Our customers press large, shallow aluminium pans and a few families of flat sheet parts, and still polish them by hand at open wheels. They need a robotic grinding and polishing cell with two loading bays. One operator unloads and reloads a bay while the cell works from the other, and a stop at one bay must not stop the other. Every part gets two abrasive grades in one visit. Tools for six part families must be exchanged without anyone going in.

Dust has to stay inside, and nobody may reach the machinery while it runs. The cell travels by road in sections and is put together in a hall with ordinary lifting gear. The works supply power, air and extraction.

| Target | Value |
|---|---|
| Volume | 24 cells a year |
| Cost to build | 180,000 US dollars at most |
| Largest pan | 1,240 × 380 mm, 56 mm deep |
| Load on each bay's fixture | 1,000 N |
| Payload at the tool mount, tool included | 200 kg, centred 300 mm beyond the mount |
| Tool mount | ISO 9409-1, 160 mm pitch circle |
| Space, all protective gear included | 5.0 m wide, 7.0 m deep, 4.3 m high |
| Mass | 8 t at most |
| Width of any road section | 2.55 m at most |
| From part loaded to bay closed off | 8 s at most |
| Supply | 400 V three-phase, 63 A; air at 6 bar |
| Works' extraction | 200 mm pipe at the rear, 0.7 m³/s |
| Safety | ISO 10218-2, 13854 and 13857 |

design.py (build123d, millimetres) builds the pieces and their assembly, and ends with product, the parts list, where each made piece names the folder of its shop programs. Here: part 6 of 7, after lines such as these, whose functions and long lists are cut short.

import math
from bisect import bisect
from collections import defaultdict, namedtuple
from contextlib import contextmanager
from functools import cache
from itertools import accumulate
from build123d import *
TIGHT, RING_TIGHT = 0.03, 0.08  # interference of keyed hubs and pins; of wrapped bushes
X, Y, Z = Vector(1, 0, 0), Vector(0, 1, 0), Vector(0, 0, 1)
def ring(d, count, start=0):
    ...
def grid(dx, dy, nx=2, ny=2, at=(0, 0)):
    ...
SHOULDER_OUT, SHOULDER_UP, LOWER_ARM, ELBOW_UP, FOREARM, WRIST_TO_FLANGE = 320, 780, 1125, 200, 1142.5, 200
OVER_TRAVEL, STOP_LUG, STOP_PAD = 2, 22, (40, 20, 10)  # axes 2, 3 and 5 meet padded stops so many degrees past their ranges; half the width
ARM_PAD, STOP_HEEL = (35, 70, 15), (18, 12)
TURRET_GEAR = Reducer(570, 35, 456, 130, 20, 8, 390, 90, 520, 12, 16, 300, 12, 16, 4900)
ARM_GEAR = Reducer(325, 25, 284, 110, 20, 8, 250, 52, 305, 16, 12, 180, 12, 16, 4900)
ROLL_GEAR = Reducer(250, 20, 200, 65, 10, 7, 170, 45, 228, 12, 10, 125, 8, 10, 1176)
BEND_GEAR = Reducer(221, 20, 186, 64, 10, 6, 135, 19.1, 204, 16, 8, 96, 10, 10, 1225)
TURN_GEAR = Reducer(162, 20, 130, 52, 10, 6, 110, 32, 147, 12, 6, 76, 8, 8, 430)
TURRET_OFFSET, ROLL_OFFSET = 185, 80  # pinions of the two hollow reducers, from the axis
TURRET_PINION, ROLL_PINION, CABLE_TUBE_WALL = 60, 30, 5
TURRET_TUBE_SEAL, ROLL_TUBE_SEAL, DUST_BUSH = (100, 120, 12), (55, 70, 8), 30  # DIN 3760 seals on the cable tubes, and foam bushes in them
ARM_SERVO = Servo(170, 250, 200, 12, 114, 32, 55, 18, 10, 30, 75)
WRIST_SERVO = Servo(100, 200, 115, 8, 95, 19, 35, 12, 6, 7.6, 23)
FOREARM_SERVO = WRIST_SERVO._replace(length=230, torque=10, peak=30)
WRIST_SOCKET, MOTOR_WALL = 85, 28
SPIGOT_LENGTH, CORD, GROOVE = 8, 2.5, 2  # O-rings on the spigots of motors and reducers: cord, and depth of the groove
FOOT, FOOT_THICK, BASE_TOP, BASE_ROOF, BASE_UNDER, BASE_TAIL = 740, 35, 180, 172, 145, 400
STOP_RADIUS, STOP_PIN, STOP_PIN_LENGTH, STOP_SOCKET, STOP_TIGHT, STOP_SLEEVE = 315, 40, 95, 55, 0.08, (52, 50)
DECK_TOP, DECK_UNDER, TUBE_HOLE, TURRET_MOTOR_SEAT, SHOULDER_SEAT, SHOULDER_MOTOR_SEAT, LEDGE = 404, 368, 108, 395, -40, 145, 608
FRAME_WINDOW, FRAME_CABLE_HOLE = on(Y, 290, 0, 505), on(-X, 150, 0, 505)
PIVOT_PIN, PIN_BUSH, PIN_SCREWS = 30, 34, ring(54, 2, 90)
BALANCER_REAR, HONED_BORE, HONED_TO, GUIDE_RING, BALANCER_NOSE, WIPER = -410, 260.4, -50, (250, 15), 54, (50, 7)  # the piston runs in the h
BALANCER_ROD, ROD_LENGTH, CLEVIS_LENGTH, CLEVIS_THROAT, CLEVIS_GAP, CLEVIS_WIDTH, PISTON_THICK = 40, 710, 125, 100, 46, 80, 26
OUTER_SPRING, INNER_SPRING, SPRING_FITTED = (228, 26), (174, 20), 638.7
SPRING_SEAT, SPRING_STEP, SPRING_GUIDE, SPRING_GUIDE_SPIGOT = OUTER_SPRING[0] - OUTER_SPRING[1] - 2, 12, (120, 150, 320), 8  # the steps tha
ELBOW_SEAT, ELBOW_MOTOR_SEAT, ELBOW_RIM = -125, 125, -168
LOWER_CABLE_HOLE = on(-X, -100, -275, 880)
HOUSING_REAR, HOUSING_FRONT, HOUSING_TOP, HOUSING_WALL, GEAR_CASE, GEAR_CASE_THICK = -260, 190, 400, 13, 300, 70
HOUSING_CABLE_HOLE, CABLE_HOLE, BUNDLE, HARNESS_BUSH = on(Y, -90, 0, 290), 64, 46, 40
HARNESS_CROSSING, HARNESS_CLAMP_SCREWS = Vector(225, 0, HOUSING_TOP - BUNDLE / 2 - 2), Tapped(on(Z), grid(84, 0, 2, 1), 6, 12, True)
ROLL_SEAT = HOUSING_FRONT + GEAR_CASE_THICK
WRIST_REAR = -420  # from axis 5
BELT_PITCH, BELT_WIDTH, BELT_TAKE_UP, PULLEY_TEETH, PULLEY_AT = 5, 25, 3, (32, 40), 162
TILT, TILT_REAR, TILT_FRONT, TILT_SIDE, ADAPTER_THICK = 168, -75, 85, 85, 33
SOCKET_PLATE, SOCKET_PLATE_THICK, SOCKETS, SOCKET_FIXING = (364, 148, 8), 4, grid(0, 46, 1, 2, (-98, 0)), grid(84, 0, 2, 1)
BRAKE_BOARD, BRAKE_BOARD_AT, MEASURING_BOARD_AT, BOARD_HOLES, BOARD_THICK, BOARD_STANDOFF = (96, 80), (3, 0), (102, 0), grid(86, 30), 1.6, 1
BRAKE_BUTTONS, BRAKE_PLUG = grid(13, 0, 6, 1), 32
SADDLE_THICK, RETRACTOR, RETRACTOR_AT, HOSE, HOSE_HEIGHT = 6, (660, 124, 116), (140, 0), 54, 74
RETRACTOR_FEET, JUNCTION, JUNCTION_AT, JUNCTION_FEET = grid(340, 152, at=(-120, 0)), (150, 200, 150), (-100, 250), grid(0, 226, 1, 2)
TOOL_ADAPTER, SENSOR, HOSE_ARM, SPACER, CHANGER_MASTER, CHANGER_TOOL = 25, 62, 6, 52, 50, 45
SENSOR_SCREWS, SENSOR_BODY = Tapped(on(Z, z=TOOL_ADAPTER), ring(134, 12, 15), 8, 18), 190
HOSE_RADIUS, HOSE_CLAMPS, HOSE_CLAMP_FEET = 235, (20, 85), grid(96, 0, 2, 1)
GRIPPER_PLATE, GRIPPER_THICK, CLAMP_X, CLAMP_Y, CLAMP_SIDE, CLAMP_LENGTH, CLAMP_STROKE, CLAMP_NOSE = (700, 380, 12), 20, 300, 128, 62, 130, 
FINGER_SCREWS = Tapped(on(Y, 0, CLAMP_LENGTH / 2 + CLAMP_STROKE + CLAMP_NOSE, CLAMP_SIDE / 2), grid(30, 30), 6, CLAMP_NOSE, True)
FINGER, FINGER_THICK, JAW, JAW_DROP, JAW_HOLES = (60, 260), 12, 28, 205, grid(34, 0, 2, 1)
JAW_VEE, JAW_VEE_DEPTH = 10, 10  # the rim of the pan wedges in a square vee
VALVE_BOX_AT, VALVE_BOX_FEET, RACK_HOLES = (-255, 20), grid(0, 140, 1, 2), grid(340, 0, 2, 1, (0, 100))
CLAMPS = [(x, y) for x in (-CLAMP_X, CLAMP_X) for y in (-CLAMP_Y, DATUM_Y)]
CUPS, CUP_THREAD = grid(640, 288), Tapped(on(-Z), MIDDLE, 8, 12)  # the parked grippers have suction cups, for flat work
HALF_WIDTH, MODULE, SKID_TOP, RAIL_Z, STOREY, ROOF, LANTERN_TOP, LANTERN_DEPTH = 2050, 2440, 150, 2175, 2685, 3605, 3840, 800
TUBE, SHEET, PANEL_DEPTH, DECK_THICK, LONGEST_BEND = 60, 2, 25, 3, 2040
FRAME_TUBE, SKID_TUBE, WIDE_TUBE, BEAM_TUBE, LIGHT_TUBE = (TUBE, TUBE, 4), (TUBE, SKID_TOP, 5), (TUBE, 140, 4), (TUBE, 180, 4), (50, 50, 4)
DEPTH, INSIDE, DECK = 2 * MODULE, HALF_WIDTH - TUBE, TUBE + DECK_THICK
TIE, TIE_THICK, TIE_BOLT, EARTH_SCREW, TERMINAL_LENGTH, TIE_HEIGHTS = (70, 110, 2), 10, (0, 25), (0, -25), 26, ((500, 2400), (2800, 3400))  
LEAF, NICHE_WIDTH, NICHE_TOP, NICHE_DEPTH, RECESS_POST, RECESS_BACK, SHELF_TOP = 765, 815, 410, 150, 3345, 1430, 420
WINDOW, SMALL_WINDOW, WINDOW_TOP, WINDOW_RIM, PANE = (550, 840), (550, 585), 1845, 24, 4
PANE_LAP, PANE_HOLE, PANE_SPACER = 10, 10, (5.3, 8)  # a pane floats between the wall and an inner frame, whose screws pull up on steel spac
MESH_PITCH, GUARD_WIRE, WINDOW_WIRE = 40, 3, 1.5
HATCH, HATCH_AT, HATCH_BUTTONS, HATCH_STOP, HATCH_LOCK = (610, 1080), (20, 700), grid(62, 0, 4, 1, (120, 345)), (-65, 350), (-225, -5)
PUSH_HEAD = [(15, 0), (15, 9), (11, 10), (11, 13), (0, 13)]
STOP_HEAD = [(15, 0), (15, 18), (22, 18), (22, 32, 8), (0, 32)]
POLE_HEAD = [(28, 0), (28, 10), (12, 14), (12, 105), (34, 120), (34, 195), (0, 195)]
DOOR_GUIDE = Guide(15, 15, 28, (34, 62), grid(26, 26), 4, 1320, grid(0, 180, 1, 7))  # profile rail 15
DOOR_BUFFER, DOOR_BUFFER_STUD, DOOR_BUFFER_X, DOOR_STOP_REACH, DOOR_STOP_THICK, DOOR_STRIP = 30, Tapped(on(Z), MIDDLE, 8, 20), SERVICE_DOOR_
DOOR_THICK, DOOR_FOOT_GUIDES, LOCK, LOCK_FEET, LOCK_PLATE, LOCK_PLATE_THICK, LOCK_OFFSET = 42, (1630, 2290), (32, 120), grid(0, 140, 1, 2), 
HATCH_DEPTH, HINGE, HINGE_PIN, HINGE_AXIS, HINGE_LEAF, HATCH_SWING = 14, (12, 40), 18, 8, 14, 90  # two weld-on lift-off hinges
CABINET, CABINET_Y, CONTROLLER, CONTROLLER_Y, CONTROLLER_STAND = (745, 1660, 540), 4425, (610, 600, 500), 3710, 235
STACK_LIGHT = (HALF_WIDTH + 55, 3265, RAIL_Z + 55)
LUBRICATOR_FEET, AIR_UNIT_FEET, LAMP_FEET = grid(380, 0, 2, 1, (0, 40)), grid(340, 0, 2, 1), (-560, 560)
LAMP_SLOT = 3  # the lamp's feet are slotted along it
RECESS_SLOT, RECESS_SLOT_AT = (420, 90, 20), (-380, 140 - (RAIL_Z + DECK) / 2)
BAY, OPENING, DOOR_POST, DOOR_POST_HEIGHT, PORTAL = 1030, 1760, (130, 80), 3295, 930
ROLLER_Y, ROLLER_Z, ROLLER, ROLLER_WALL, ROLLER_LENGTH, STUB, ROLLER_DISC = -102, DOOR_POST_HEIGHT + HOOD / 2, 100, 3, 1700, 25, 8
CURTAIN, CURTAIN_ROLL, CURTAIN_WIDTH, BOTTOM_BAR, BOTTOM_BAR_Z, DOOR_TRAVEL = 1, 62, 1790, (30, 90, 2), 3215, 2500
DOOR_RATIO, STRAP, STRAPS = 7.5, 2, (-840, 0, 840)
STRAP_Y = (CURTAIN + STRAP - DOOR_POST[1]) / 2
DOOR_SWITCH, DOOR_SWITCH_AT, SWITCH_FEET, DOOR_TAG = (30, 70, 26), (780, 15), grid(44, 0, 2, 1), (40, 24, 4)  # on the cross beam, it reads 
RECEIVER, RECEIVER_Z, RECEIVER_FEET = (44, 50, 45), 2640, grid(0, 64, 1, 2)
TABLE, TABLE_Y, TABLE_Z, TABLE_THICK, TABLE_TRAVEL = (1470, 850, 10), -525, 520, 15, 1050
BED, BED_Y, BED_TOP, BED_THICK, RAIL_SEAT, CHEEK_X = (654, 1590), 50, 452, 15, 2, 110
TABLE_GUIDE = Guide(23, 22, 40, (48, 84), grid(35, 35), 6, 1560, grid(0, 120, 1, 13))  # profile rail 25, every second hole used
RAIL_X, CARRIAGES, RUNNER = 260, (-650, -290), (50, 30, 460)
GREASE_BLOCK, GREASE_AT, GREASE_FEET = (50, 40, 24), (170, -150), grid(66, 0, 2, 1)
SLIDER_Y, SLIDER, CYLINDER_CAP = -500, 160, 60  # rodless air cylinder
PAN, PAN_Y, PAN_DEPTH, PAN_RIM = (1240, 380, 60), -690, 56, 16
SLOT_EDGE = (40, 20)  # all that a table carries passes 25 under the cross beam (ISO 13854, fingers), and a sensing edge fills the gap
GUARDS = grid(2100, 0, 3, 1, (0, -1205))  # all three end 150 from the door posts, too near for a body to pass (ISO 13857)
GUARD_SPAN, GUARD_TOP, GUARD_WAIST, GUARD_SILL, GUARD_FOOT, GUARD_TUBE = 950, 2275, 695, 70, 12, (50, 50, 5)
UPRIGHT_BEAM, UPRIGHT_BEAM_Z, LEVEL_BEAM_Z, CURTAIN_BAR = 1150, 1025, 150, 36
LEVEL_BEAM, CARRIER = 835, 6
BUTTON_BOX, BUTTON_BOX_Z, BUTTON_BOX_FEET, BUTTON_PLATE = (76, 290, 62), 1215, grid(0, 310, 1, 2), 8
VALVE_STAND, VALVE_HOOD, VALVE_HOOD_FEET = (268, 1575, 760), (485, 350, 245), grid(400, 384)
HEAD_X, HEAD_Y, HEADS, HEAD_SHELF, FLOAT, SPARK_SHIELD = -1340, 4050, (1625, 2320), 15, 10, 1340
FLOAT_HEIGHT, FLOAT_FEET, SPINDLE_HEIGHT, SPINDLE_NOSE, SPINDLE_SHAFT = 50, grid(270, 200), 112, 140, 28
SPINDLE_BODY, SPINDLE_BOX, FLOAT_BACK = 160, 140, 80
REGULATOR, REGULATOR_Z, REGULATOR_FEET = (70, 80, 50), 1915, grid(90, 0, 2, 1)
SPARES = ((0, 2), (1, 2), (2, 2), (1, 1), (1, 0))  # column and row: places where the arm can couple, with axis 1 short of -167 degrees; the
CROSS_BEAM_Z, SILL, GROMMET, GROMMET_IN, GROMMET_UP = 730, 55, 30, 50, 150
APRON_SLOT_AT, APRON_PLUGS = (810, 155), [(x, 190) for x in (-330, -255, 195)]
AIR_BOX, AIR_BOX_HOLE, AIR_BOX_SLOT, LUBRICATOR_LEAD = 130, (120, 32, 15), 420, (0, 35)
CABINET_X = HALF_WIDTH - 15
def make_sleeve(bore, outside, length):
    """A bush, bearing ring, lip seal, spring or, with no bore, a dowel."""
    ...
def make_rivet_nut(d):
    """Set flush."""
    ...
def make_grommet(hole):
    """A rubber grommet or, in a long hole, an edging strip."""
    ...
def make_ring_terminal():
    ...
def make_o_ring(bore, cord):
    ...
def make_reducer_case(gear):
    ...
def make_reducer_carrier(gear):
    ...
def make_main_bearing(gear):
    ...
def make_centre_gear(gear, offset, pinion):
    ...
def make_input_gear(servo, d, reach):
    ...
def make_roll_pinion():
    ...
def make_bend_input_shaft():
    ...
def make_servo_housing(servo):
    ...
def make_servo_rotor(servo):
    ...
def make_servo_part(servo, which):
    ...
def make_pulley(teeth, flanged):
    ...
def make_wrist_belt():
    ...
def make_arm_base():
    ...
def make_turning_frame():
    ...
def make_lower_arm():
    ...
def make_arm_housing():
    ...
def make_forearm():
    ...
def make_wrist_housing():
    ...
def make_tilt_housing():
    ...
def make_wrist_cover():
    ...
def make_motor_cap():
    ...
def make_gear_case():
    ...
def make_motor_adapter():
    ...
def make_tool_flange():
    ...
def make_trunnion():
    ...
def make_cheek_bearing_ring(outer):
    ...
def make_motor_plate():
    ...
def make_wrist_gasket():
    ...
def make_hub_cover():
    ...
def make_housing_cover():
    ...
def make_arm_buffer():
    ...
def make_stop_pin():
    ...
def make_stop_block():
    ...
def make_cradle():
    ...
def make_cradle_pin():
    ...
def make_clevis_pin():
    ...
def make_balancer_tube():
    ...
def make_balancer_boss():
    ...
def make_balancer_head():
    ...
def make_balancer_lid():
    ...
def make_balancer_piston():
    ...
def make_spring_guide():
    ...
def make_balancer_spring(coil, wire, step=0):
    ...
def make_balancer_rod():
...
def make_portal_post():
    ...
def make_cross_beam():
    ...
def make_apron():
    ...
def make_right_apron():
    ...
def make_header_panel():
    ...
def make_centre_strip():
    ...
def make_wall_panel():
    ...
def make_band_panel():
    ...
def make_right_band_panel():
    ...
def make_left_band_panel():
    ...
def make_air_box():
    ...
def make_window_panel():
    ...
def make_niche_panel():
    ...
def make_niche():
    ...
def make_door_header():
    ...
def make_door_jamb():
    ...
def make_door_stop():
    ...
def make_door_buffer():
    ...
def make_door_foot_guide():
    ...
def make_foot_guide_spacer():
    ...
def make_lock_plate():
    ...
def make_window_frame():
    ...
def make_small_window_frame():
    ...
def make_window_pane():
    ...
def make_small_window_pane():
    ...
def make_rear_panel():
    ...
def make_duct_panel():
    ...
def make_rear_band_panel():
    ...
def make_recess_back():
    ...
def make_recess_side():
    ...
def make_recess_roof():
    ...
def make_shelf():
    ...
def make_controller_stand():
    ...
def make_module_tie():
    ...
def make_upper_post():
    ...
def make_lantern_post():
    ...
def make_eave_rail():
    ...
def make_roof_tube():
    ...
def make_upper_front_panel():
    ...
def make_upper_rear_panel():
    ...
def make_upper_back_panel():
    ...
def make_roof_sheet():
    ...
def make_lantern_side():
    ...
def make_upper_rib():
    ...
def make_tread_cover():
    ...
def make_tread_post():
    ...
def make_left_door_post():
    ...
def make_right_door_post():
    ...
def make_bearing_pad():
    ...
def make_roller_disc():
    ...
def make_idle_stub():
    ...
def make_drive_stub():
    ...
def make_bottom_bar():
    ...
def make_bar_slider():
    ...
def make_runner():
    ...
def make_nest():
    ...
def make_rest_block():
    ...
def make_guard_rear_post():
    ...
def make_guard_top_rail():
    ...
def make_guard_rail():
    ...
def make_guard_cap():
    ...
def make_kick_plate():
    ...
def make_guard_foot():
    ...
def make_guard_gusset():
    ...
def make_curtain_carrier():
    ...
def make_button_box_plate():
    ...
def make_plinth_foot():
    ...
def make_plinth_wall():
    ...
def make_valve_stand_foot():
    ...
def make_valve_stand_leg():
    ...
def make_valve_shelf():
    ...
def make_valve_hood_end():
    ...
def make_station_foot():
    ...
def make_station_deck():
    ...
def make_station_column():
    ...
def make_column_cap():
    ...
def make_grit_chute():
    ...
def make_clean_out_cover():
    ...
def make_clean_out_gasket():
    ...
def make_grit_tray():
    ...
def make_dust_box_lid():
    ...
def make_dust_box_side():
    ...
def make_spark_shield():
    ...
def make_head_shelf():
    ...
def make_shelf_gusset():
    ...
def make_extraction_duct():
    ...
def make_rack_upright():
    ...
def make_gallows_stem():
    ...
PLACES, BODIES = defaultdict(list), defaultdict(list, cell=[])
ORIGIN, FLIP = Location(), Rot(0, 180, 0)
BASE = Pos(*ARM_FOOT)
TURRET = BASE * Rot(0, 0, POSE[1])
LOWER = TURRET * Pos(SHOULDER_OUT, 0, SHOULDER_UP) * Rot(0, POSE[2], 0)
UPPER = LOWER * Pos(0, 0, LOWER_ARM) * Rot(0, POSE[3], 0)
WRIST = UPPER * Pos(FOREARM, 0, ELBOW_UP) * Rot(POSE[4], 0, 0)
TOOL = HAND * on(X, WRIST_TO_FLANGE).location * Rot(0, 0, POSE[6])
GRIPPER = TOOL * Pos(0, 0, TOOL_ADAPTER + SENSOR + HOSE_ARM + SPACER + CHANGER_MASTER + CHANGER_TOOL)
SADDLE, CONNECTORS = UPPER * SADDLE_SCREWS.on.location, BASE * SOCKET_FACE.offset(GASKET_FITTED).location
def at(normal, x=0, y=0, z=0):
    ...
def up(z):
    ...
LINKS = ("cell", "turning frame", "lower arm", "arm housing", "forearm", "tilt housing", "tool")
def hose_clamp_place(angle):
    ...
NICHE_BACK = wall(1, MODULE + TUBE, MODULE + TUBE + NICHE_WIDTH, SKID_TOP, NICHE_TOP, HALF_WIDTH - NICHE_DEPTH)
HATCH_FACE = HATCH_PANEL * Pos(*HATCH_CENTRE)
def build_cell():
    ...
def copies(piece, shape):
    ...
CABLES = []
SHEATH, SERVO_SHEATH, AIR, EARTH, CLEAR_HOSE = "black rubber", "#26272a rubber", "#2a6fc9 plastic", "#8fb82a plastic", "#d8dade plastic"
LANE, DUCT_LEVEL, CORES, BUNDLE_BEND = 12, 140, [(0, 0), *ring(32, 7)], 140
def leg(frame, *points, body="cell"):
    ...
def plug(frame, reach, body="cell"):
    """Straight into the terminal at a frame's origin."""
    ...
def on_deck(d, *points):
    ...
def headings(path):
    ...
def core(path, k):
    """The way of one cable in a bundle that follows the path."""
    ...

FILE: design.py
def cable(d, path, finish=SHEATH, radius=None):
    """Straight runs along the path, with each corner rounded to five diameters or as near as its runs allow."""
    ways = headings(path)
    runs = [(b - a).length for (_, a), (_, b) in zip(path, path[1:])]
    backs = [0, *((radius or 5 * d) * math.tan(math.radians(a.get_angle(b)) / 2) + 1 for a, b in zip(ways, ways[1:])), 0]
    marks = [(*path[0], ways[0])]
    for k, (body, corner) in enumerate(path[1:-1], 1):
        back = backs[k] * min(1, *((runs[n] - 2) / (backs[n] + backs[n + 1]) for n in (k - 1, k)))
        marks += [(body, corner - ways[k - 1] * back, ways[k - 1]), (body, corner + ways[k] * back, ways[k])]
    marks.append((*path[-1], ways[-1]))
    CABLES.append({"d": d, "finish": finish, "through": [[body, [round(v, 2) for v in p], [round(v, 4) for v in w]] for body, p, w in marks]})


def lay_arm_harness():
    _, turret, lower, upper, fork, tilt, tool = LINKS
    inside = CONNECTORS * FLIP
    power, signal = (inside * Pos(-x, y, 22 - SOCKET_PLATE_THICK) for x, y in SOCKETS)
    window, hole, gate, crossing = FRAME_WINDOW.origin, LOWER_CABLE_HOLE.origin, HOUSING_CABLE_HOLE.origin, HARNESS_CROSSING
    to_frame = leg(BASE, (98, 230, 80), (0, 0, 80), (0, 0, BASE_TOP)) + leg(TURRET, (0, 0, window.Z), body=turret)
    to_elbow = (to_frame + leg(TURRET, window, window - Y * 350, body=turret)
                + leg(LOWER, (0, -350, -20), (0, -235, 40), (0, -240, 640), (0, hole.Y, hole.Z), hole - X * 190, (-340, -300, 1290), (-60, -285, 1440), body=lower)
                + leg(UPPER, crossing - Y * 270, crossing + Y * 270, body=upper))
    to_gate = to_elbow + leg(UPPER, gate + Y * 270, body=upper)
    to_wrist = to_gate + leg(UPPER, gate, (gate.X, 0, ELBOW_UP), (ROLL_SEAT - 120, 0, ELBOW_UP), body=upper)
    boxes = [flange * at(Y, 0, ARM_SERVO.side / 2 + 54, 70 - ARM_SERVO.length) for flange in PLACES["Arm servo housing"]]
    sockets = [flange * at(Y, 0, WRIST_SERVO.side / 2 - 6, -WRIST_SOCKET) for flange in PLACES["Forearm servo housing"]]
    channel, socket = WRIST_SERVO.side / 2 - 2, -WRIST_SERVO.length - 17
    enter = 12 - TILT_FRONT
    to_cap = leg(PLACES["Wrist servo housing"][0], (0, channel + 34, enter), (0, channel, enter), (0, channel, enter - 34), (0, channel, socket + 34), (0, channel, socket), (0, 0, socket), body=tilt)
    tube = [leg(UPPER, (HOUSING_FRONT - 10, y, ELBOW_UP), body=upper) + leg(WRIST, (WRIST_REAR - 100, y, 0), body=fork) for y in (-7, 7)]
    junction = SADDLE * Pos(*JUNCTION_AT, SADDLE_THICK + JUNCTION[2] / 2)
    motors = [
        (13, core(to_frame, 2) + leg(TURRET, (-230, 60, 550), body=turret) + plug(boxes[0], 90, turret)),
        (13, core(to_frame, 3) + leg(TURRET, (0, 30, 720), body=turret) + plug(boxes[1], 130, turret)),
        (13, core(to_elbow, 0) + plug(boxes[2], 140, upper)),
        (10, core(to_gate + leg(UPPER, gate + Y * 84, body=upper), 4) + plug(sockets[0], 48, upper)),
        (10, core(to_wrist, 5) + tube[0] + leg(WRIST, (WRIST_REAR - 10, -40, 0), body=fork) + plug(sockets[1], 28, fork)),
        (10, core(to_wrist, 6) + tube[1] + leg(WRIST, (-410, 20, 0), (-366, 96, 0), (-290, 152, 0), (-120, 152, 0), (12, 178, 0), body=fork) + to_cap),
    ]
    for (d, path), spot in zip(motors, grid(20, 14, 3, 2)):
        cable(d, plug(power * Pos(*spot), 50)[::-1] + path, SERVO_SHEATH, 70)
    for k, x in ((7, -10), (1, 10)):  # tool signals and tool air
        cable(13, plug(signal * Pos(2 * x, 0), 50)[::-1] + core(to_gate + leg(UPPER, gate + Y * (470 + x), body=upper), k) + plug(junction * at(Y, x, JUNCTION[1] / 2, x + 40), 110 + x, upper), radius=110)
    cable(BUNDLE, leg(LOWER, hole - X * 20, body=lower) + to_gate[-6:] + leg(UPPER, gate + Y * 90, body=upper), SERVO_SHEATH, BUNDLE_BEND)  # sleeve from the lower arm to the housing
    for k, (x, y) in enumerate((BRAKE_BOARD_AT, MEASURING_BOARD_AT)):  # each board has a lead from the controller, and one to the pairs in the motor cables
        header = inside * Pos(20 * k - x, y + (BRAKE_PLUG, -28)[k], BOARD_STANDOFF + (BOARD_THICK, 14)[k])
        for socket, dx in ((signal, -5), (power * Pos(10, 0), 5)):
            cable(6, plug(socket * Pos(0, 14 * k - 7), 55 + 10 * k)[::-1] + plug(header * Pos(dx, 0), 58))

    mouth = SADDLE * at(X, RETRACTOR_AT[0] + RETRACTOR[0] / 2, 0, SADDLE_THICK + HOSE_HEIGHT)
    for k, d in enumerate((22, 16, 16)):
        start = junction * at(X, JUNCTION[0] / 2, 60 - 55 * k, 20)
        cable(d, plug(start, 380 - 70 * k, upper)[::-1] + leg(mouth, (170, -60 + 30 * k, -50 - 70 * k), (RETRACTOR[1] / 2, 0, -80 - 70 * k), body=upper), radius=120)
    last, first = (hose_clamp_place(angle) * up(HOSE / 2 + 17) for angle in HOSE_CLAMPS)
    corner = HOSE_RADIUS * math.tan(math.radians(HOSE_CLAMPS[1] - HOSE_CLAMPS[0]) / 2)
    hose = (leg(mouth, (0, 0, 40 - RETRACTOR[0]), (0, 0, 115), body=upper) + leg(WRIST, (-290, -305, 10), body=fork)
            + leg(first, (0, 330, 0), (0, -corner, 0), body=tool) + leg(last, (0, -60, 0), body=tool))
    cable(HOSE, hose, radius=210)
    module = TOOL * at(-X, -125, 0, TOOL_ADAPTER + SENSOR + HOSE_ARM + SPACER + CHANGER_MASTER / 2)
    for k, end in enumerate((plug(module * Pos(-15, 0), 80, tool), plug(module * Pos(15, 0), 95, tool), plug(TOOL * at(-X, -SENSOR_BODY / 2, 0, HOSE_ARM + TOOL_ADAPTER + 22), 80, tool))):
        back = leg(TOOL * up(150 - 14 * k), (250, -40, 0), (150, 150, 0), (-80, 170, 0), body=tool)
        cable(12, core(hose[:-1] + leg(last, (0, -130, 0), body=tool), 2 * k + 1) + back + end, radius=200)
    for frame, body in zip(PLACES["Gripper plate"], ["cell"] * len(SPARES) + [tool]):
        valves = frame * at(X, VALVE_BOX_AT[0] + 65, VALVE_BOX_AT[1], -22)
        for y, finish in ((-8, SHEATH), (8, AIR)):
            cable(6, plug(frame * at(-X, -125, VALVE_BOX_AT[1] + y, -22), 20, body)[::-1] + plug(valves * Pos(y, 0), 20, body), finish)
        for x, y in CUPS * (body != tool):
            s, t, port = math.copysign(1, x), math.copysign(1, y), GRIPPER_THICK + 16
            out, level, edge = VALVE_BOX_AT[0] + 45 * s, -30, t * (GRIPPER_PLATE[1] / 2 + 25)
            cable(6, leg(frame, (out, VALVE_BOX_AT[1] + 55 * t, level), (out, t * 150, level), (x, edge, level), (x, edge, port), (x, y + 12 * t, port)))
    for x, y in CLAMPS:
        s, t = math.copysign(1, x), math.copysign(1, y)
        for port in (0, 16):
            out, slot = VALVE_BOX_AT[0] - 25 * s - port, t * (115 + port)
            cable(6, leg(GRIPPER, (out, VALVE_BOX_AT[1] + 55 * t, -30 - 8 * s), (out, slot, -30 - 8 * s), (70 * s, slot, -30 - 8 * s), (70 * s, slot, 50), (x - s * CLAMP_SIDE / 2, slot, 50), body=tool))


def from_cabinet(lane, d):
    """Down through the shelf, out through the back of the recess and on to the deck."""
    x, y = 1630 + LANE * lane, 3890 - LANE * lane
    return leg(ORIGIN, (x, CABINET_Y, SHELF_TOP), (x, CABINET_Y, DUCT_LEVEL), (x, y, DUCT_LEVEL), (RECESS_BACK - 80, y, DUCT_LEVEL)) + on_deck(d, (1220, y), (lane_x(lane), y))


def lane_x(lane):
    return 900 + LANE * lane


def from_valves(port, d):
    return leg(Pos(*VALVE_STAND) * Pos(20 * port - 80, 0), (0, 65, 70), (0, 125, 70), (0, 125, DECK + d / 2 - VALVE_STAND[2]))


def lay_cell_cables():
    for k, (x, z) in enumerate(SOCKETS):
        hood, y, d = CONNECTORS * Pos(x, z, SOCKET_PLATE_THICK + 80), 3580 + 25 * k, (24, 14)[k]
        drop = (hood * up(130 + 40 * k)).position
        start = leg(Pos(CABINET_X - CONTROLLER[2] / 2, y), (0, 0, SHELF_TOP + CONTROLLER_STAND), (0, 0, DUCT_LEVEL), (-900, 0, DUCT_LEVEL))
        cable(d, start + on_deck(d, (600, y), (drop.X, drop.Y)) + plug(hood, 130 + 40 * k))
    cable(9, from_valves(0, 9) + on_deck(9, (150, drop.Y + 30), (drop.X + 10, drop.Y + 30)) + plug(hood * Pos(-10, 0), 200), AIR)
    for k, z in enumerate(HEADS):
        x, y = HEAD_X + 375 + 24 * k, HEAD_Y + 240
        cable(11, from_cabinet(1 - k, 11) + on_deck(11, (-400, y - 20 * k), (x, y - 20 * k)) + leg(ORIGIN, (x, y - 20 * k, z)) + plug(at(Y, HEAD_X, HEAD_Y + SPINDLE_BOX, z), 100))
        port = at(Y, HEAD_X, HEAD_Y + FLOAT_BACK + 140 + FLOAT, z - SPINDLE_HEIGHT - FLOAT_HEIGHT / 2)
        inlet, outlet = (PLACES["Float regulator"][0] * at(X, REGULATOR[0] / 2, (2 * k - 1) * off, REGULATOR[2] / 2) for off in (8, 24))
        cable(8, from_valves(2 - k, 8) + on_deck(8, (0, 3300), (x, inlet.position.Y)) + plug(inlet, x - inlet.position.X), AIR)
        cable(8, plug(outlet, HEAD_X - outlet.position.X)[::-1] + plug(port, 60), AIR)
    pump = NICHE_BACK * Pos(*LUBRICATOR_LEAD, SHEET - 24) * FLIP
    for side, name, lane, motor, gearbox, grommet in zip((-1, 1), "AB", (2, 13), PLACES["Door motor"], PLACES["Left worm gearbox"] + PLACES["Right worm gearbox"], PLACES["Grommet"]):
        cable(11, from_cabinet(lane, 11) + on_deck(11, (lane_x(lane), 1150), (side * 1900, 1150), (side * 1900, TUBE + GROMMET_IN))
              + leg(grommet, (0, 0, -150), (0, 0, 90), (-side * 110, 220, 50)) + plug(motor * Pos(91, 0, 145), 120))
        encoder = plug(gearbox * at(-Y, 90, -5, 160), 30) if side > 0 else plug(gearbox * at(-X, 25, 10, 160), 115)
        cable(6, plug(motor * at(Y * side, 91, 42 * side, 125), 30)[::-1] + encoder)
        for k, x, finish in ((0, -14, AIR), (1, 14, AIR), (0.5, 0, SHEATH)):  # two hoses, and the lead of the end switches
            port = at(Y, side * BAY + x, SLIDER_Y + TABLE_TRAVEL + SLIDER / 2 + CYLINDER_CAP, BED_TOP + 36)
            cable(8, from_valves(4 + side + k, 8) + on_deck(8, (268 + 20 * (side + k), 1300), (side * BAY + x, 1250), (side * BAY + x, 920)) + plug(port, 230), finish)
        bay, table, lie, run = Pos(side * BAY, 0), f"table {name}", BED_TOP + 2, 1205 + 5 * side
        divider, port = bay * Pos(*GREASE_AT, TABLE_Z - GREASE_BLOCK[2] + 8), BED_TOP + 26
        feed = on_deck(4, (1820, pump.position.Y + 5 * side), (run, pump.position.Y + 5 * side), (run, 1200), (side * BAY + 70, 1200), (side * BAY + 70, 920))
        loop = leg(bay, (70, 920, lie), (70, 430, lie)) + leg(bay, (70, -270, lie), (GREASE_AT[0] - 15, -270, lie), body=table)  # it rolls on the bed through the stroke
        cable(4, plug(pump * Pos(5 * side, 0), 50)[::-1] + feed + loop + plug(divider * at(-Y, -15, -GREASE_BLOCK[1] / 2), 30, table), CLEAR_HOSE, 40)
        for k, (x, y) in enumerate((x, y) for x in (-1, 1) for y in CARRIAGES[::x]):
            outlet, flank, over = GREASE_AT[0] - 5 + 7 * k, x * (RAIL_X - TABLE_GUIDE.carriage[0] / 2), TABLE_Z - 4
            cable(4, plug(divider * at(-Y, 7 * k - 5, -GREASE_BLOCK[1] / 2), 25, table)[::-1]
                  + leg(bay, (outlet, -230, over), (outlet, y, over), (flank - 32 * x, y, over), (flank - 16 * x, y, port), (flank, y, port), body=table), CLEAR_HOSE)
        switch, receiver = (PLACES[piece][side > 0] for piece in ("Door switch", "Edge receiver"))
        ports, lane = [switch * at(Y, x, DOOR_SWITCH[1] / 2, 13) for x in (0, -8, 8)], 22.3 + 0.3 * side
        cable(6, from_cabinet(lane, 6) + on_deck(6, (lane_x(lane), 1175), (switch.position.X, 1175), (switch.position.X, 100)) + plug(ports[0], 50))
        post, beam = receiver.position.X + 22, ports[1].position.Z
        cable(4, plug(ports[1], 30)[::-1] + leg(ORIGIN, (post, 80, beam), (post, TUBE / 2, beam + 100)) + plug(receiver * at(-Y, 0, -RECEIVER[1] / 2, 22), 60))
        cable(4, plug(ports[2], 30)[::-1] + plug(at(Y, ports[2].position.X, SLOT_EDGE[0] + 6, PLACES["Table sensing edge"][0].position.Z), 34))
        for x in STRAPS:
            strap = Pos(side * BAY + x, STRAP_Y)
            cable(STRAP, leg(strap, (0, 0, ROLLER_Z)) + leg(strap, (0, 0, BOTTOM_BAR_Z + BOTTOM_BAR[1] / 2), body=f"door {name}"), "#b9bbbf plastic")

    def to_guard(lane, sill):
        y = 1100 - LANE * (lane if sill < lane_x(lane) else 20 - lane)
        return from_cabinet(lane, 8) + on_deck(8, (lane_x(lane), y), (sill, y), (sill, 190)) + leg(ORIGIN, (sill, 90, APRON_SLOT_AT[1]), (sill, -35, APRON_SLOT_AT[1]), (sill, -120, 4))

    for n, (k, s) in enumerate(((0, 1), (1, -1), (1, 1), (2, -1))):
        face, lane, sill = Pos(*GUARDS[k]) * Pos(s * (LIGHT_TUBE[0] / 2 + 22), 0), (3, 5, 8, 11)[n], (-BAY if n < 2 else BAY) - s * 840
        cable(8, to_guard(lane, sill) + leg(face, (0, GUARD_SPAN + 70, 60), (0, 800, 95), (0, 0, 95), (0, 0, UPRIGHT_BEAM_Z - UPRIGHT_BEAM / 2 + 14)))
        cable(8, to_guard(lane + 1, sill + s * LANE) + leg(face, (s * 40, GUARD_SPAN + 90, 40), (0, GUARD_SPAN + 60, LEVEL_BEAM_Z), (0, (GUARD_SPAN + LEVEL_BEAM) / 2 - 14, LEVEL_BEAM_Z)))
    cable(8, to_guard(10, BAY - 840 + 2 * LANE) + leg(Pos(*GUARDS[1]), (58, GUARD_SPAN + 70, 20), (58, 800, 82), (58, -50, 82), (0, -60, 330), (0, -60, BUTTON_BOX_Z - BUTTON_BOX[1] / 2)))

    cable(8, from_cabinet(7, 8) + on_deck(8, (lane_x(7), 1700)) + from_valves(8, 8)[::-1])

    def through_slot(k, d):
        return leg(HATCH_FACE * Pos(20 * k - 40, 0), (0, DECK + d / 2 - HATCH_AT[1], -220), (0, -AIR_BOX_SLOT, -220), (0, -AIR_BOX_SLOT, -75))

    under_unit = [leg(HATCH_FACE, (20 * k - 40, -120, -75)) for k in range(3)]
    cable(12, from_valves(7, 12) + on_deck(12, (1500, 1300), (1500, 420)) + through_slot(0, 12) + under_unit[0], AIR)
    supply = leg(ORIGIN, (2230, 4400, 6), (2150, 3900, 170), (1950, 3540, 170), (1700, 3540, DUCT_LEVEL), (1330, 3540, DUCT_LEVEL))
    cable(12, supply + on_deck(12, (1230, 3540), (1230, 1400), (1530, 1300), (1530, 440)) + through_slot(1, 12) + under_unit[1], CLEAR_HOSE)
    cable(6, from_cabinet(14, 6) + on_deck(6, (lane_x(14), 1400), (1560, 1200), (1560, 460)) + through_slot(2, 6) + under_unit[2])
    backs = [HATCH_FACE * Pos(*spot, HATCH_DEPTH - 40) * FLIP for spot in (*HATCH_BUTTONS[::-1], HATCH_STOP)]
    cable(6, from_cabinet(15, 6) + on_deck(6, (lane_x(15), 1420), (1580, 1200), (1580, 480)) + through_slot(3, 6) + leg(HATCH_FACE, (220, -200, -75), (240, 440, -100), (180, 460, -90)) + plug(backs[0] * Pos(-4, 0), 37, "hatch"))
    for a, b in zip(backs, backs[1:]):
        cable(4, plug(a * Pos(4, 0), 30, "hatch")[::-1] + plug(b * Pos(-4, 0), 30, "hatch"))
    for k, lamp in enumerate(PLACES["Roof lamp"]):
        riser, y = Pos(INSIDE - 4, MODULE + 40 + 10 * k), lamp.position.Y
        cable(6, from_cabinet(16 + k, 6) + on_deck(6, (lane_x(16 + k), riser.position.Y)) + leg(riser, (0, 0, DECK + 3), (0, 0, ROOF - TUBE - 4))
              + leg(up(ROOF - TUBE - 4), (INSIDE - 4, y), (750, y)) + plug(lamp * at(X, 540, 0, 25), 80))
    lock = PLACES["Guard lock"][0] * at(-Y, 0, -LOCK[1] / 2, 24)
    cable(6, from_cabinet(19, 6) + on_deck(6, (lane_x(19), lock.position.Y), tuple(lock.position)[:2]) + plug(lock, 60))
    for k, terminal in enumerate(PLACES["Earth terminal"]):
        end, lane = terminal * at(-Y, 0, -TERMINAL_LENGTH, 4), 20 + k / 2
        x, y = INSIDE - TIE[0] - 10 - 8 * (k // 2), end.position.Y
        cable(6, from_cabinet(lane, 6) + on_deck(6, (lane_x(lane), y + 7 * (k // 2)), (x, y)) + leg(ORIGIN, (x, y, end.position.Z - 160)) + plug(end, 60), EARTH)
    cable(6, from_cabinet(18, 6) + on_deck(6, (lane_x(18), pump.position.Y), (pump.position.X - 60, pump.position.Y)) + plug(pump, 60))
    cable(6, plug(Pos(*STACK_LIGHT) * up(-40) * FLIP, 140)[::-1] + leg(ORIGIN, (STACK_LIGHT[0], 3480, 2050)) + plug(at(-Y, 1900, CABINET_Y - CABINET[0] / 2, 2040), 400))
    for d, x in ((16, 1880), (10, 1850)):  # the arm controller's supply, and its stop circuit and bus
        cable(d, leg(ORIGIN, (x, 4330, SHELF_TOP), (x, 4330, 230), (x - 20, 3800, 230), (x - 20, 3800, SHELF_TOP + CONTROLLER_STAND)))
    coil = [(1730 + x, 4150 + 1.6 * y, 290 - 5 * k) for k, (x, y) in enumerate(ring(440, 6, 120) * 3)]
    cable(26, leg(ORIGIN, (1880, 4540, SHELF_TOP), (1880, 4540, 300), *coil, (1900, 4620, 180), (2120, 4620, 180), (2230, 4800, 13)), radius=180)
    lead = Pos(CABINET_X, CONTROLLER_Y, SHELF_TOP + CONTROLLER_STAND)
    loops = [(12 + 1.4 * k, 40 + (0.5 + k / 200) * y, 295 + z) for k, (y, z) in enumerate(ring(432, 8, 112.5) * 5)]
    cable(8, leg(lead, (-20, 120, CONTROLLER[1] + 28), (14, 120, CONTROLLER[1] + 28), (12, 120, 500), *loops[:-2], (70, -130, 120), (70, -240, 60), (10, -240, 60)), "#8c1d2c rubber", 150)


# ================================================================ work cycle: taught positions of axes 1 to 6, from the pose as drawn
BY_WHEELS = (155, -22, 22, 40, -110, 0)
OVER_PAN, AT_PAN = (-63.26, 37.91, -6.24, 0, -31.67, -63.26), (-63.26, 52.04, -7.31, 0, -44.73, -63.26)
# At each wheel the pan stands on end with the tool axis along the float: 80 off the wheel, a stroke of 500 that presses the float in by 5, and 80 off again.
WHEEL_PASSES = {
    2: ((173.5, -4.2, -4.1, 75.1, -112.5, -29.2), (171.1, -1, -7, 73.5, -110.3, -27.9), (171.1, -0.1, -1.6, 67.4, -112.4, -19.4), (171.1, 1.6, 3.1, 62, -115.2, -11.4),
        (171.1, 4.1, 7.3, 57.1, -118.6, -3.9), (171.1, 7.3, 10.8, 53, -122.5, 3.1), (173.5, 4.2, 14.1, 55.2, -124, 2)),
    1: ((158.3, -0.2, 30.6, 33.9, -125.4, 20.6), (156.3, 3.7, 26.8, 31.6, -124.8, 21.8), (156.3, 10.3, 28.8, 29.3, -132.2, 26.8), (156.3, 17.8, 29.9, 27.7, -139.8, 31.2),
        (156.3, 26.2, 30, 26.8, -147.3, 35.1), (156.3, 34.9, 29.1, 26.4, -154.3, 38.7), (158.3, 33.7, 33.1, 28.3, -156.8, 39.9)),
}


def go(seconds, angles=(), **others):
    return {"move": {f"axis {k}": a for k, a in enumerate(angles, 1)} | {name.replace("_", " "): v for name, v in others.items()}, "seconds": seconds}

def work_cycle():
    """Table A runs in and its door comes down; the arm makes a pass over each wheel, and then grips the next pan."""
    gaps = [abs(y) + FINGER_SCREWS.on.origin.Y - JAW + JAW_VEE_DEPTH - 1 - PAN[1] / 2 for _, y in CLAMPS]
    shut = int(math.degrees(DOOR_TRAVEL / CURTAIN_ROLL))
    strokes = [(0.4 if n else 0.9, angles, {f"float_{wheel}": FLOAT / 2 * (0 < n < len(poses) - 1)}) for wheel, poses in WHEEL_PASSES.items() for n, angles in enumerate(poses)]
    return [go(1.5, BY_WHEELS, table_A=TABLE_TRAVEL, wheel_1=720, wheel_2=-720),
            *[go(seconds, angles, wheel_1=360 * (k + 2), wheel_2=-360 * (k + 2), roller_A=shut * min(1, k / 8), **pressed) for k, (seconds, angles, pressed) in enumerate(strokes, 1)],
            go(0.8, BY_WHEELS), go(1.2, (0,) * 6, table_B=TABLE_TRAVEL), go(1, OVER_PAN), go(0.6, AT_PAN),
            go(0.4, **{f"finger_{k}": gap for k, gap in enumerate(gaps, 1)})]


if __name__ == "__main__":
    build_cell()
    lay_arm_harness()
    lay_cell_cables()
    assembly = Compound(children=[
        *copies("Arm base", make_arm_base()),  # Arm base
        *copies("Turning frame", make_turning_frame()),  # Turning frame
        *copies("Lower arm", make_lower_arm()),  # Lower arm
        *copies("Arm housing", make_arm_housing()),  # Arm housing
        *copies("Forearm", make_forearm()),  # Forearm
        *copies("Wrist housing", make_wrist_housing()),  # Wrist housing
        *copies("Tilt housing", make_tilt_housing()),  # Tilt housing
        *copies("Wrist cover", make_wrist_cover()),  # Wrist cover
        *copies("Motor cap", make_motor_cap()),  # Motor cap
        *copies("Gear case", make_gear_case()),  # Gear case
        *copies("Motor adapter", make_motor_adapter()),  # Motor adapter
        *copies("Tool flange", make_tool_flange()),  # Tool flange
        *copies("Trunnion", make_trunnion()),  # Trunnion
        *copies("Motor plate", make_motor_plate()),  # Motor plate
        *copies("Hub cover", make_hub_cover()),  # Hub cover
        *copies("Housing cover", make_housing_cover()),  # Housing cover
        *copies("Stop pin", make_stop_pin()),  # Stop pin
        *copies("Stop block", make_stop_block()),  # Stop block
        *copies("Cradle", make_cradle()),  # Cradle
        *copies("Cradle pin", make_cradle_pin()),  # Cradle pin
        *copies("Clevis pin", make_clevis_pin()),  # Clevis pin
        *copies("Balancer tube", make_balancer_tube()),  # Balancer tube
        *copies("Balancer boss", make_balancer_boss()),  # Balancer boss
        *copies("Balancer head", make_balancer_head()),  # Balancer head
        *copies("Balancer lid", make_balancer_lid()),  # Balancer lid
        *copies("Balancer piston", make_balancer_piston()),  # Balancer piston
        *copies("Spring guide", make_spring_guide()),  # Spring guide
        *copies("Balancer rod", make_balancer_rod()),  # Balancer rod
        *copies("Clevis", make_clevis()),  # Clevis
        *copies("Socket plate", make_socket_plate()),  # Socket plate
        *copies("Button cover", make_button_cover()),  # Button cover
        *copies("Button gasket", make_button_gasket()),  # Button gasket
        *copies("Socket gasket", make_socket_gasket()),  # Socket gasket
        *copies("Wrist gasket", make_wrist_gasket()),  # Wrist gasket
        *copies("Motor cap gasket", make_motor_cap_gasket()),  # Motor cap gasket
        *copies("Brake release board", make_brake_release_board()),  # Brake release board
        *copies("Hose saddle", make_hose_saddle()),  # Hose saddle
        *copies("Tool adapter", make_tool_adapter()),  # Tool adapter
        *copies("Hose arm", make_hose_arm()),  # Hose arm
        *copies("Tool spacer", make_tool_spacer()),  # Tool spacer
        *copies("Gripper plate", make_gripper_plate()),  # Gripper plate
        *copies("Finger", make_finger()),  # Finger
        *copies("Jaw", make_jaw()),  # Jaw
        *copies("Side skid", make_side_skid()),  # Side skid
        *copies("Door skid", make_door_skid()),  # Door skid
        *copies("Cross tube", make_cross_tube()),  # Cross tube
        *copies("Deck plate", make_deck_plate()),  # Deck plate
        *copies("Plinth deck", make_plinth_deck()),  # Plinth deck
        *copies("Station deck", make_station_deck()),  # Station deck
        *copies("Sole bar", make_sole_bar()),  # Sole bar
        *copies("Tread cover", make_tread_cover()),  # Tread cover
        *copies("Tread post", make_tread_post()),  # Tread post
        *copies("Corner post", make_corner_post()),  # Corner post
        *copies("Recess post", make_recess_post()),  # Recess post
        *copies("Wall rail", make_wall_rail()),  # Wall rail
        *copies("Door rail tube", make_door_rail_tube()),  # Door rail tube
        *copies("Front top rail", make_front_top_rail()),  # Front top rail
        *copies("Rear top rail", make_rear_top_rail()),  # Rear top rail
        *copies("Portal post", make_portal_post()),  # Portal post
        *copies("Cross beam", make_cross_beam()),  # Cross beam
        *copies("Sill duct", make_sill_duct()),  # Sill duct
        *copies("Apron", make_apron()),  # Apron
        *copies("Right apron", make_right_apron()),  # Right apron
        *copies("Header panel", make_header_panel()),  # Header panel
        *copies("Centre strip", make_centre_strip()),  # Centre strip
        *copies("Wall panel", make_wall_panel()),  # Wall panel
        *copies("Band panel", make_band_panel()),  # Band panel
        *copies("Right band panel", make_right_band_panel()),  # Right band panel
        *copies("Left band panel", make_left_band_panel()),  # Left band panel
        *copies("Hatch panel", make_hatch_panel()),  # Hatch panel
        *copies("Hatch", make_hatch()),  # Hatch
        *copies("Air box", make_air_box()),  # Air box
        *copies("Window panel", make_window_panel()),  # Window panel
        *copies("Niche panel", make_niche_panel()),  # Niche panel
        *copies("Niche", make_niche()),  # Niche
        *copies("Door header", make_door_header()),  # Door header
        *copies("Door jamb", make_door_jamb()),  # Door jamb
        *copies("Service door", make_service_door()),  # Service door
        *copies("Door stop", make_door_stop()),  # Door stop
        *copies("Door foot guide", make_door_foot_guide()),  # Door foot guide
        *copies("Foot guide spacer", make_foot_guide_spacer()),  # Foot guide spacer
        *copies("Lock plate", make_lock_plate()),  # Lock plate
        *copies("Door handle", make_door_handle()),  # Door handle
        *copies("Window frame", make_window_frame()),  # Window frame
        *copies("Small window frame", make_small_window_frame()),  # Small window frame
        *copies("Window pane", make_window_pane()),  # Window pane
        *copies("Small window pane", make_small_window_pane()),  # Small window pane
        *copies("Rear panel", make_rear_panel()),  # Rear panel
        *copies("Duct panel", make_duct_panel()),  # Duct panel
        *copies("Rear band panel", make_rear_band_panel()),  # Rear band panel
        *copies("Recess back", make_recess_back()),  # Recess back
        *copies("Recess side", make_recess_side()),  # Recess side
        *copies("Recess roof", make_recess_roof()),  # Recess roof
        *copies("Shelf", make_shelf()),  # Shelf
        *copies("Controller stand", make_controller_stand()),  # Controller stand
        *copies("Anchor bracket", make_anchor_bracket()),  # Anchor bracket
        *copies("Module tie", make_module_tie()),  # Module tie
        *copies("Levelling lug", make_levelling_lug()),  # Levelling lug
        *copies("Lamp bracket", make_lamp_bracket()),  # Lamp bracket
        *copies("Upper post", make_upper_post()),  # Upper post
        *copies("Lantern post", make_lantern_post()),  # Lantern post
        *copies("Eave rail", make_eave_rail()),  # Eave rail
        *copies("Roof tube", make_roof_tube()),  # Roof tube
        *copies("Upper front panel", make_upper_front_panel()),  # Upper front panel
        *copies("Upper rib", make_upper_rib()),  # Upper rib
        *copies("Upper rear panel", make_upper_rear_panel()),  # Upper rear panel
        *copies("Upper back panel", make_upper_back_panel()),  # Upper back panel
        *copies("Roof sheet", make_roof_sheet()),  # Roof sheet
        *copies("Lantern side", make_lantern_side()),  # Lantern side
        *copies("Lantern cover", make_lantern_cover()),  # Lantern cover
        *copies("Left door post", make_left_door_post()),  # Left door post
        *copies("Right door post", make_right_door_post()),  # Right door post
        *copies("Curtain guide", make_curtain_guide()),  # Curtain guide
        *copies("Door hood", make_door_hood()),  # Door hood
        *copies("Hood end", make_hood_end()),  # Hood end
        *copies("Bearing pad", make_bearing_pad()),  # Bearing pad
        *copies("Roller tube", make_roller_tube()),  # Roller tube
        *copies("Roller neck", make_roller_neck()),  # Roller neck
        *copies("Roller disc", make_roller_disc()),  # Roller disc
        *copies("Idle stub", make_idle_stub()),  # Idle stub
        *copies("Drive stub", make_drive_stub()),  # Drive stub
        *copies("Bottom bar", make_bottom_bar()),  # Bottom bar
        *copies("Bar slider", make_bar_slider()),  # Bar slider
        *copies("Table cheek", make_table_cheek()),  # Table cheek
        *copies("Table bulkhead", make_table_bulkhead()),  # Table bulkhead
        *copies("Table foot", make_table_foot()),  # Table foot
        *copies("Table pad", make_table_pad()),  # Table pad
        *copies("Table bed", make_table_bed()),  # Table bed
        *copies("Table skirt", make_table_skirt()),  # Table skirt
        *copies("Table plate", make_table_plate()),  # Table plate
        *copies("Runner", make_runner()),  # Runner
        *copies("Drive plate", make_drive_plate()),  # Drive plate
        *copies("Nest", make_nest()),  # Nest
        *copies("Rest block", make_rest_block()),  # Rest block
        *copies("Dust shield", make_dust_shield()),  # Dust shield
        *copies("Guard front post", make_guard_front_post()),  # Guard front post
        *copies("Guard rear post", make_guard_rear_post()),  # Guard rear post
        *copies("Guard top rail", make_guard_top_rail()),  # Guard top rail
        *copies("Guard rail", make_guard_rail()),  # Guard rail
        *copies("Guard cap", make_guard_cap()),  # Guard cap
        *copies("Kick plate", make_kick_plate()),  # Kick plate
        *copies("Guard foot", make_guard_foot()),  # Guard foot
        *copies("Guard gusset", make_guard_gusset()),  # Guard gusset
        *copies("Curtain carrier", make_curtain_carrier()),  # Curtain carrier
        *copies("Button box plate", make_button_box_plate()),  # Button box plate
        *copies("Hat hook", make_hat_hook()),  # Hat hook
        *copies("Plinth foot", make_plinth_foot()),  # Plinth foot
        *copies("Plinth wall", make_plinth_wall()),  # Plinth wall
        *copies("Plinth top", make_plinth_top()),  # Plinth top
        *copies("Valve stand foot", make_valve_stand_foot()),  # Valve stand foot
        *copies("Valve stand leg", make_valve_stand_leg()),  # Valve stand leg
        *copies("Valve shelf", make_valve_shelf()),  # Valve shelf
        *copies("Valve hood", make_valve_hood()),  # Valve hood
        *copies("Valve hood end", make_valve_hood_end()),  # Valve hood end
        *copies("Station foot", make_station_foot()),  # Station foot
        *copies("Station column", make_station_column()),  # Station column
        *copies("Column cap", make_column_cap()),  # Column cap
        *copies("Dust box", make_dust_box()),  # Dust box
        *copies("Dust box lid", make_dust_box_lid()),  # Dust box lid
        *copies("Dust box side", make_dust_box_side()),  # Dust box side
        *copies("Grit chute", make_grit_chute()),  # Grit chute
        *copies("Clean-out cover", make_clean_out_cover()),  # Clean-out cover
        *copies("Clean-out gasket", make_clean_out_gasket()),  # Clean-out gasket
        *copies("Grit tray", make_grit_tray()),  # Grit tray
        *copies("Spark shield", make_spark_shield()),  # Spark shield
        *copies("Head shelf", make_head_shelf()),  # Head shelf
        *copies("Shelf gusset", make_shelf_gusset()),  # Shelf gusset
        *copies("Wheel arbor", make_wheel_arbor()),  # Wheel arbor
        *copies("Wheel flange", make_wheel_flange()),  # Wheel flange
        *copies("Extraction duct", make_extraction_duct()),  # Extraction duct
        *copies("Rack rail", make_wall_rail()),  # Rack rail
        *copies("Rack upright", make_rack_upright()),  # Rack upright
        *copies("Rack peg", make_rack_peg()),  # Rack peg
        *copies("Hose gallows", make_guard_top_rail()),  # Hose gallows
        *copies("Gallows stem", make_gallows_stem()),  # Gallows stem
        *copies("Turret reducer case", make_reducer_case(TURRET_GEAR)),  # Turret reducer case
        *copies("Turret reducer carrier", make_reducer_carrier(TURRET_GEAR)),  # Turret reducer carrier
        *copies("Turret main bearing", make_main_bearing(TURRET_GEAR)),  # Turret main bearing
        *copies("Turret lip seal", make_sleeve(TURRET_GEAR.carrier, TURRET_GEAR.carrier + 12, 7)),  # Turret lip seal
        *copies("Turret reducer O-ring", make_o_ring(TURRET_GEAR.case - 2 * GROOVE, CORD)),  # Turret reducer O-ring
        *copies("Arm reducer case", make_reducer_case(ARM_GEAR)),  # Arm reducer case
        *copies("Arm reducer carrier", make_reducer_carrier(ARM_GEAR)),  # Arm reducer carrier
        *copies("Arm main bearing", make_main_bearing(ARM_GEAR)),  # Arm main bearing
        *copies("Arm lip seal", make_sleeve(ARM_GEAR.carrier, ARM_GEAR.carrier + 12, 7)),  # Arm lip seal
        *copies("Arm reducer O-ring", make_o_ring(ARM_GEAR.case - 2 * GROOVE, CORD)),  # Arm reducer O-ring
        *copies("Roll reducer case", make_reducer_case(ROLL_GEAR)),  # Roll reducer case
        *copies("Roll reducer carrier", make_reducer_carrier(ROLL_GEAR)),  # Roll reducer carrier
        *copies("Roll main bearing", make_main_bearing(ROLL_GEAR)),  # Roll main bearing
        *copies("Roll lip seal", make_sleeve(ROLL_GEAR.carrier, ROLL_GEAR.carrier + 12, 7)),  # Roll lip seal
        *copies("Roll reducer O-ring", make_o_ring(ROLL_GEAR.case - 2 * GROOVE, CORD)),  # Roll reducer O-ring
        *copies("Bend reducer case", make_reducer_case(BEND_GEAR)),  # Bend reducer case
        *copies("Bend reducer carrier", make_reducer_carrier(BEND_GEAR)),  # Bend reducer carrier
        *copies("Bend main bearing", make_main_bearing(BEND_GEAR)),  # Bend main bearing
        *copies("Bend lip seal", make_sleeve(BEND_GEAR.carrier, BEND_GEAR.carrier + 12, 7)),  # Bend lip seal
        *copies("Bend reducer O-ring", make_o_ring(BEND_GEAR.case - 2 * GROOVE, CORD)),  # Bend reducer O-ring
        *copies("Turn reducer case", make_reducer_case(TURN_GEAR)),  # Turn reducer case
        *copies("Turn reducer carrier", make_reducer_carrier(TURN_GEAR)),  # Turn reducer carrier
        *copies("Turn main bearing", make_main_bearing(TURN_GEAR)),  # Turn main bearing
        *copies("Turn lip seal", make_sleeve(TURN_GEAR.carrier, TURN_GEAR.carrier + 12, 7)),  # Turn lip seal
        *copies("Turn reducer O-ring", make_o_ring(TURN_GEAR.case - 2 * GROOVE, CORD)),  # Turn reducer O-ring
        *copies("Turret centre gear", make_centre_gear(TURRET_GEAR, TURRET_OFFSET, TURRET_PINION)),  # Turret centre gear
        *copies("Roll centre gear", make_centre_gear(ROLL_GEAR, ROLL_OFFSET, ROLL_PINION)),  # Roll centre gear
        *copies("Turret pinion", make_input_gear(ARM_SERVO, TURRET_PINION, 68)),  # Turret pinion
        *copies("Roll pinion", make_roll_pinion()),  # Roll pinion
        *copies("Shoulder input gear", make_input_gear(ARM_SERVO, ARM_GEAR.bore - 2, SHOULDER_MOTOR_SEAT - SHOULDER_SEAT + 95)),  # Shoulder input gear
        *copies("Elbow input gear", make_input_gear(ARM_SERVO, ARM_GEAR.bore - 2, ELBOW_MOTOR_SEAT - ELBOW_SEAT + 95)),  # Elbow input gear
        *copies("Bend input shaft", make_bend_input_shaft()),  # Bend input shaft
        *copies("Turn input gear", make_input_gear(WRIST_SERVO, TURN_GEAR.bore - 2, ADAPTER_THICK + 38)),  # Turn input gear
        *copies("Arm servo housing", make_servo_housing(ARM_SERVO)),  # Arm servo housing
        *copies("Arm servo rotor", make_servo_rotor(ARM_SERVO)),  # Arm servo rotor
        *copies("Arm servo stator", make_servo_part(ARM_SERVO, "stator")),  # Arm servo stator
        *copies("Arm servo brake", make_servo_part(ARM_SERVO, "brake")),  # Arm servo brake
        *copies("Arm servo resolver", make_servo_part(ARM_SERVO, "resolver")),  # Arm servo resolver
        *copies("Arm servo O-ring", make_o_ring(ARM_SERVO.spigot - 2 * GROOVE, CORD)),  # Arm servo O-ring
        *copies("Forearm servo housing", make_servo_housing(FOREARM_SERVO)),  # Forearm servo housing
        *copies("Forearm servo rotor", make_servo_rotor(FOREARM_SERVO)),  # Forearm servo rotor
        *copies("Forearm servo stator", make_servo_part(FOREARM_SERVO, "stator")),  # Forearm servo stator
        *copies("Forearm servo brake", make_servo_part(FOREARM_SERVO, "brake")),  # Forearm servo brake
        *copies("Forearm servo resolver", make_servo_part(FOREARM_SERVO, "resolver")),  # Forearm servo resolver
        *copies("Forearm servo O-ring", make_o_ring(FOREARM_SERVO.spigot - 2 * GROOVE, CORD)),  # Forearm servo O-ring
        *copies("Wrist servo housing", make_servo_housing(WRIST_SERVO)),  # Wrist servo housing
        *copies("Wrist servo rotor", make_servo_rotor(WRIST_SERVO)),  # Wrist servo rotor
        *copies("Wrist servo stator", make_servo_part(WRIST_SERVO, "stator")),  # Wrist servo stator
        *copies("Wrist servo brake", make_servo_part(WRIST_SERVO, "brake")),  # Wrist servo brake
        *copies("Wrist servo resolver", make_servo_part(WRIST_SERVO, "resolver")),  # Wrist servo resolver
        *copies("Wrist servo O-ring", make_o_ring(WRIST_SERVO.spigot - 2 * GROOVE, CORD)),  # Wrist servo O-ring
        *copies("Cheek bearing outer ring", make_cheek_bearing_ring(True)),  # Cheek bearing outer ring
        *copies("Cheek bearing inner ring", make_cheek_bearing_ring(False)),  # Cheek bearing inner ring
        *copies("Motor pulley", make_pulley(PULLEY_TEETH[0], True)),  # Motor pulley
        *copies("Reducer pulley", make_pulley(PULLEY_TEETH[1], False)),  # Reducer pulley
        *copies("Wrist belt", make_wrist_belt()),  # Wrist belt
        *copies("Ear bush", make_sleeve(PIVOT_PIN, PIN_BUSH + RING_TIGHT, 44)),  # Ear bush
        *copies("Pivot bush", make_sleeve(PIVOT_PIN, PIN_BUSH + RING_TIGHT, 20)),  # Pivot bush
        *copies("Rod bush", make_sleeve(BALANCER_ROD + 0.1, BALANCER_ROD + 4 + RING_TIGHT, 50)),  # Rod bush
        *copies("Rod wiper", make_sleeve(BALANCER_ROD, *WIPER)),  # Rod wiper
        *copies("Piston guide ring", make_sleeve(GUIDE_RING[0], HONED_BORE - 0.3, GUIDE_RING[1])),  # Piston guide ring
        *copies("Outer balancer spring", make_balancer_spring(*OUTER_SPRING)),  # Outer balancer spring
        *copies("Inner balancer spring", make_balancer_spring(*INNER_SPRING, SPRING_STEP)),  # Inner balancer spring
        *copies("Turret tube seal", make_sleeve(*TURRET_TUBE_SEAL)),  # Turret tube seal
        *copies("Roll tube seal", make_sleeve(*ROLL_TUBE_SEAL)),  # Roll tube seal
        *copies("Turret dust bush", make_sleeve(BUNDLE, TURRET_GEAR.bore, DUST_BUSH)),  # Turret dust bush
        *copies("Roll dust bush", make_sleeve(24, ROLL_GEAR.bore, DUST_BUSH)),  # Roll dust bush
        *copies("Harness bush", make_sleeve(BUNDLE, CABLE_HOLE, HARNESS_BUSH)),  # Harness bush
        *copies("Rivet nut M8", make_rivet_nut(8)),  # Rivet nut M8
        *copies("Rivet nut M12", make_rivet_nut(12)),  # Rivet nut M12
        *copies("Grommet", make_grommet(GROMMET)),  # Grommet
        *copies("Air box edging", make_grommet(AIR_BOX_HOLE)),  # Air box edging
        *copies("Recess edging", make_grommet(RECESS_SLOT)),  # Recess edging
        *copies("Earth terminal", make_ring_terminal()),  # Earth terminal
        *copies("Levelling foot", make_levelling_foot()),  # Levelling foot
        *copies("Guard lock", make_box_unit((*LOCK, 42), LOCK_FEET, 5)),  # Guard lock
        *copies("Lock armature", make_box_unit((*LOCK, 12), LOCK_FEET, 5)),  # Lock armature
        *copies("Arm buffer", make_arm_buffer()),  # Arm buffer
        *copies("Stop sleeve", make_sleeve(STOP_PIN, *STOP_SLEEVE)),  # Stop sleeve
        *copies("Stop pad", plate(STOP_PAD[:2], STOP_PAD[2])),  # Stop pad
        *copies("Arm stop pad", plate(ARM_PAD[:2], ARM_PAD[2])),  # Arm stop pad
        *copies("Harness socket", make_socket()),  # Harness socket
        *copies("Standoff", make_standoff()),  # Standoff
        *copies("Measuring board", make_measuring_board()),  # Measuring board
        *copies("Hose retractor", make_retractor()),  # Hose retractor
        *copies("Junction box", make_box_unit(JUNCTION, JUNCTION_FEET, 6, 6)),  # Junction box
        *copies("Force sensor", make_force_sensor()),  # Force sensor
        *copies("Changer master", make_changer_master()),  # Changer master
        *copies("Changer tool side", make_changer_tool()),  # Changer tool side
        *copies("Hose clamp", make_hose_clamp()),  # Hose clamp
        *copies("Harness clamp", make_harness_clamp()),  # Harness clamp
        *copies("Valve box", make_box_unit((130, 110, 62), VALVE_BOX_FEET, 6)),  # Valve box
        *copies("Suction cup", make_suction_cup()),  # Suction cup
        *copies("Clamp cylinder", make_clamp_body()),  # Clamp cylinder
        *copies("Clamp slide", make_clamp_slide()),  # Clamp slide
        *copies("Roof lamp", make_box_unit((1080, 60, 50), [(x, 0) for x in LAMP_FEET], 4, slot=LAMP_SLOT)),  # Roof lamp
        *copies("Guard mesh", make_mesh(GUARD_SPAN - LIGHT_TUBE[0], GUARD_TOP - GUARD_WAIST - 2 * LIGHT_TUBE[0], GUARD_WIRE)),  # Guard mesh
        *copies("Window mesh", make_mesh(*(v + 10 for v in window_light(WINDOW)))),  # Window mesh
        *copies("Small window mesh", make_mesh(*(v + 10 for v in window_light(SMALL_WINDOW)))),  # Small window mesh
        *copies("Pane spacer", make_sleeve(*PANE_SPACER, PANE)),  # Pane spacer
        *copies("Air service unit", make_box_unit((300, 240, 80), AIR_UNIT_FEET, 5)),  # Air service unit
        *copies("Valve terminal", make_box_unit((300, 130, 110), AIR_UNIT_FEET, 5)),  # Valve terminal
        *copies("Float regulator", make_regulator()),  # Float regulator
        *copies("Lubricator", make_lubricator()),  # Lubricator
        *copies("Grease divider", make_box_unit(GREASE_BLOCK, GREASE_FEET, 5)),  # Grease divider
        *copies("Stop button", make_panel_device(STOP_HEAD)),  # Stop button
        *copies("Push button", make_panel_device(PUSH_HEAD)),  # Push button
        *copies("Hatch lock", make_hatch_lock()),  # Hatch lock
        *copies("Hatch handle", make_hatch_handle()),  # Hatch handle
        *copies("Hatch cam", make_hatch_cam()),  # Hatch cam
        *copies("Hinge pin half", make_hinge_pin_half()),  # Hinge pin half
        *copies("Hinge socket half", make_hinge_socket_half()),  # Hinge socket half
        *copies("Device nut", make_sleeve(22, 30, 6)),  # Device nut
        *copies("Stack light pole", make_panel_device(POLE_HEAD)),  # Stack light pole
        *copies("Stack light green", make_knob([(34, 0), (35, 2), (35, 52), (34, 54), (0, 54)])),  # Stack light green
        *copies("Stack light amber", make_knob([(34, 0), (35, 2), (35, 52), (34, 54), (0, 54)])),  # Stack light amber
        *copies("Stack light red", make_knob([(34, 0), (35, 2), (35, 52), (34, 54), (0, 54)])),  # Stack light red
        *copies("Stack light buzzer", make_knob([(35, 0), (35, 36, 6), (0, 36)])),  # Stack light buzzer
        *copies("Cell cabinet", make_cabinet(CABINET, True)),  # Cell cabinet
        *copies("Cabinet isolator", make_knob([(48, 0), (48, 14), (26, 18), (24, 58, 6), (0, 58)])),  # Cabinet isolator
        *copies("Cabinet screen", plate((240, 152, 8), 8)),  # Cabinet screen
        *copies("Cabinet handle", plate((30, 170, 10), 22)),  # Cabinet handle
        *copies("Cabinet green lamp", make_knob(PUSH_HEAD)),  # Cabinet green lamp
        *copies("Cabinet red lamp", make_knob(PUSH_HEAD)),  # Cabinet red lamp
        *copies("Cabinet button", make_knob(PUSH_HEAD)),  # Cabinet button
        *copies("Arm controller", make_cabinet(CONTROLLER, False)),  # Arm controller
        *copies("Controller switch panel", plate((90, 540, 8), 10)),  # Controller switch panel
        *copies("Teach pendant", plate((220, 480, 40), 55)),  # Teach pendant
        *copies("Pendant lead hook", make_knob([(10, 0), (10, 70), (24, 70), (24, 76), (0, 76)])),  # Pendant lead hook
        *copies("Door buffer", make_door_buffer()),  # Door buffer
        *copies("Door edge strip", plate(DOOR_STRIP[:2], DOOR_STRIP[2])),  # Door edge strip
        *copies("Door rail", make_rail(DOOR_GUIDE)),  # Door rail
        *copies("Door carriage", make_carriage(DOOR_GUIDE)),  # Door carriage
        *copies("Table rail", make_rail(TABLE_GUIDE)),  # Table rail
        *copies("Table carriage", make_carriage(TABLE_GUIDE)),  # Table carriage
        *copies("Rodless cylinder", make_rodless_cylinder()),  # Rodless cylinder
        *copies("Rodless slider", make_rodless_slider()),  # Rodless slider
        *copies("Table sensing edge", plate((*SLOT_EDGE, 5), 2 * (PORTAL - TUBE))),  # Table sensing edge
        *copies("Eye bolt", make_eye_bolt()),  # Eye bolt
        *copies("Table lug", make_table_lug()),  # Table lug
        *copies("Workpiece", make_pan()),  # Workpiece
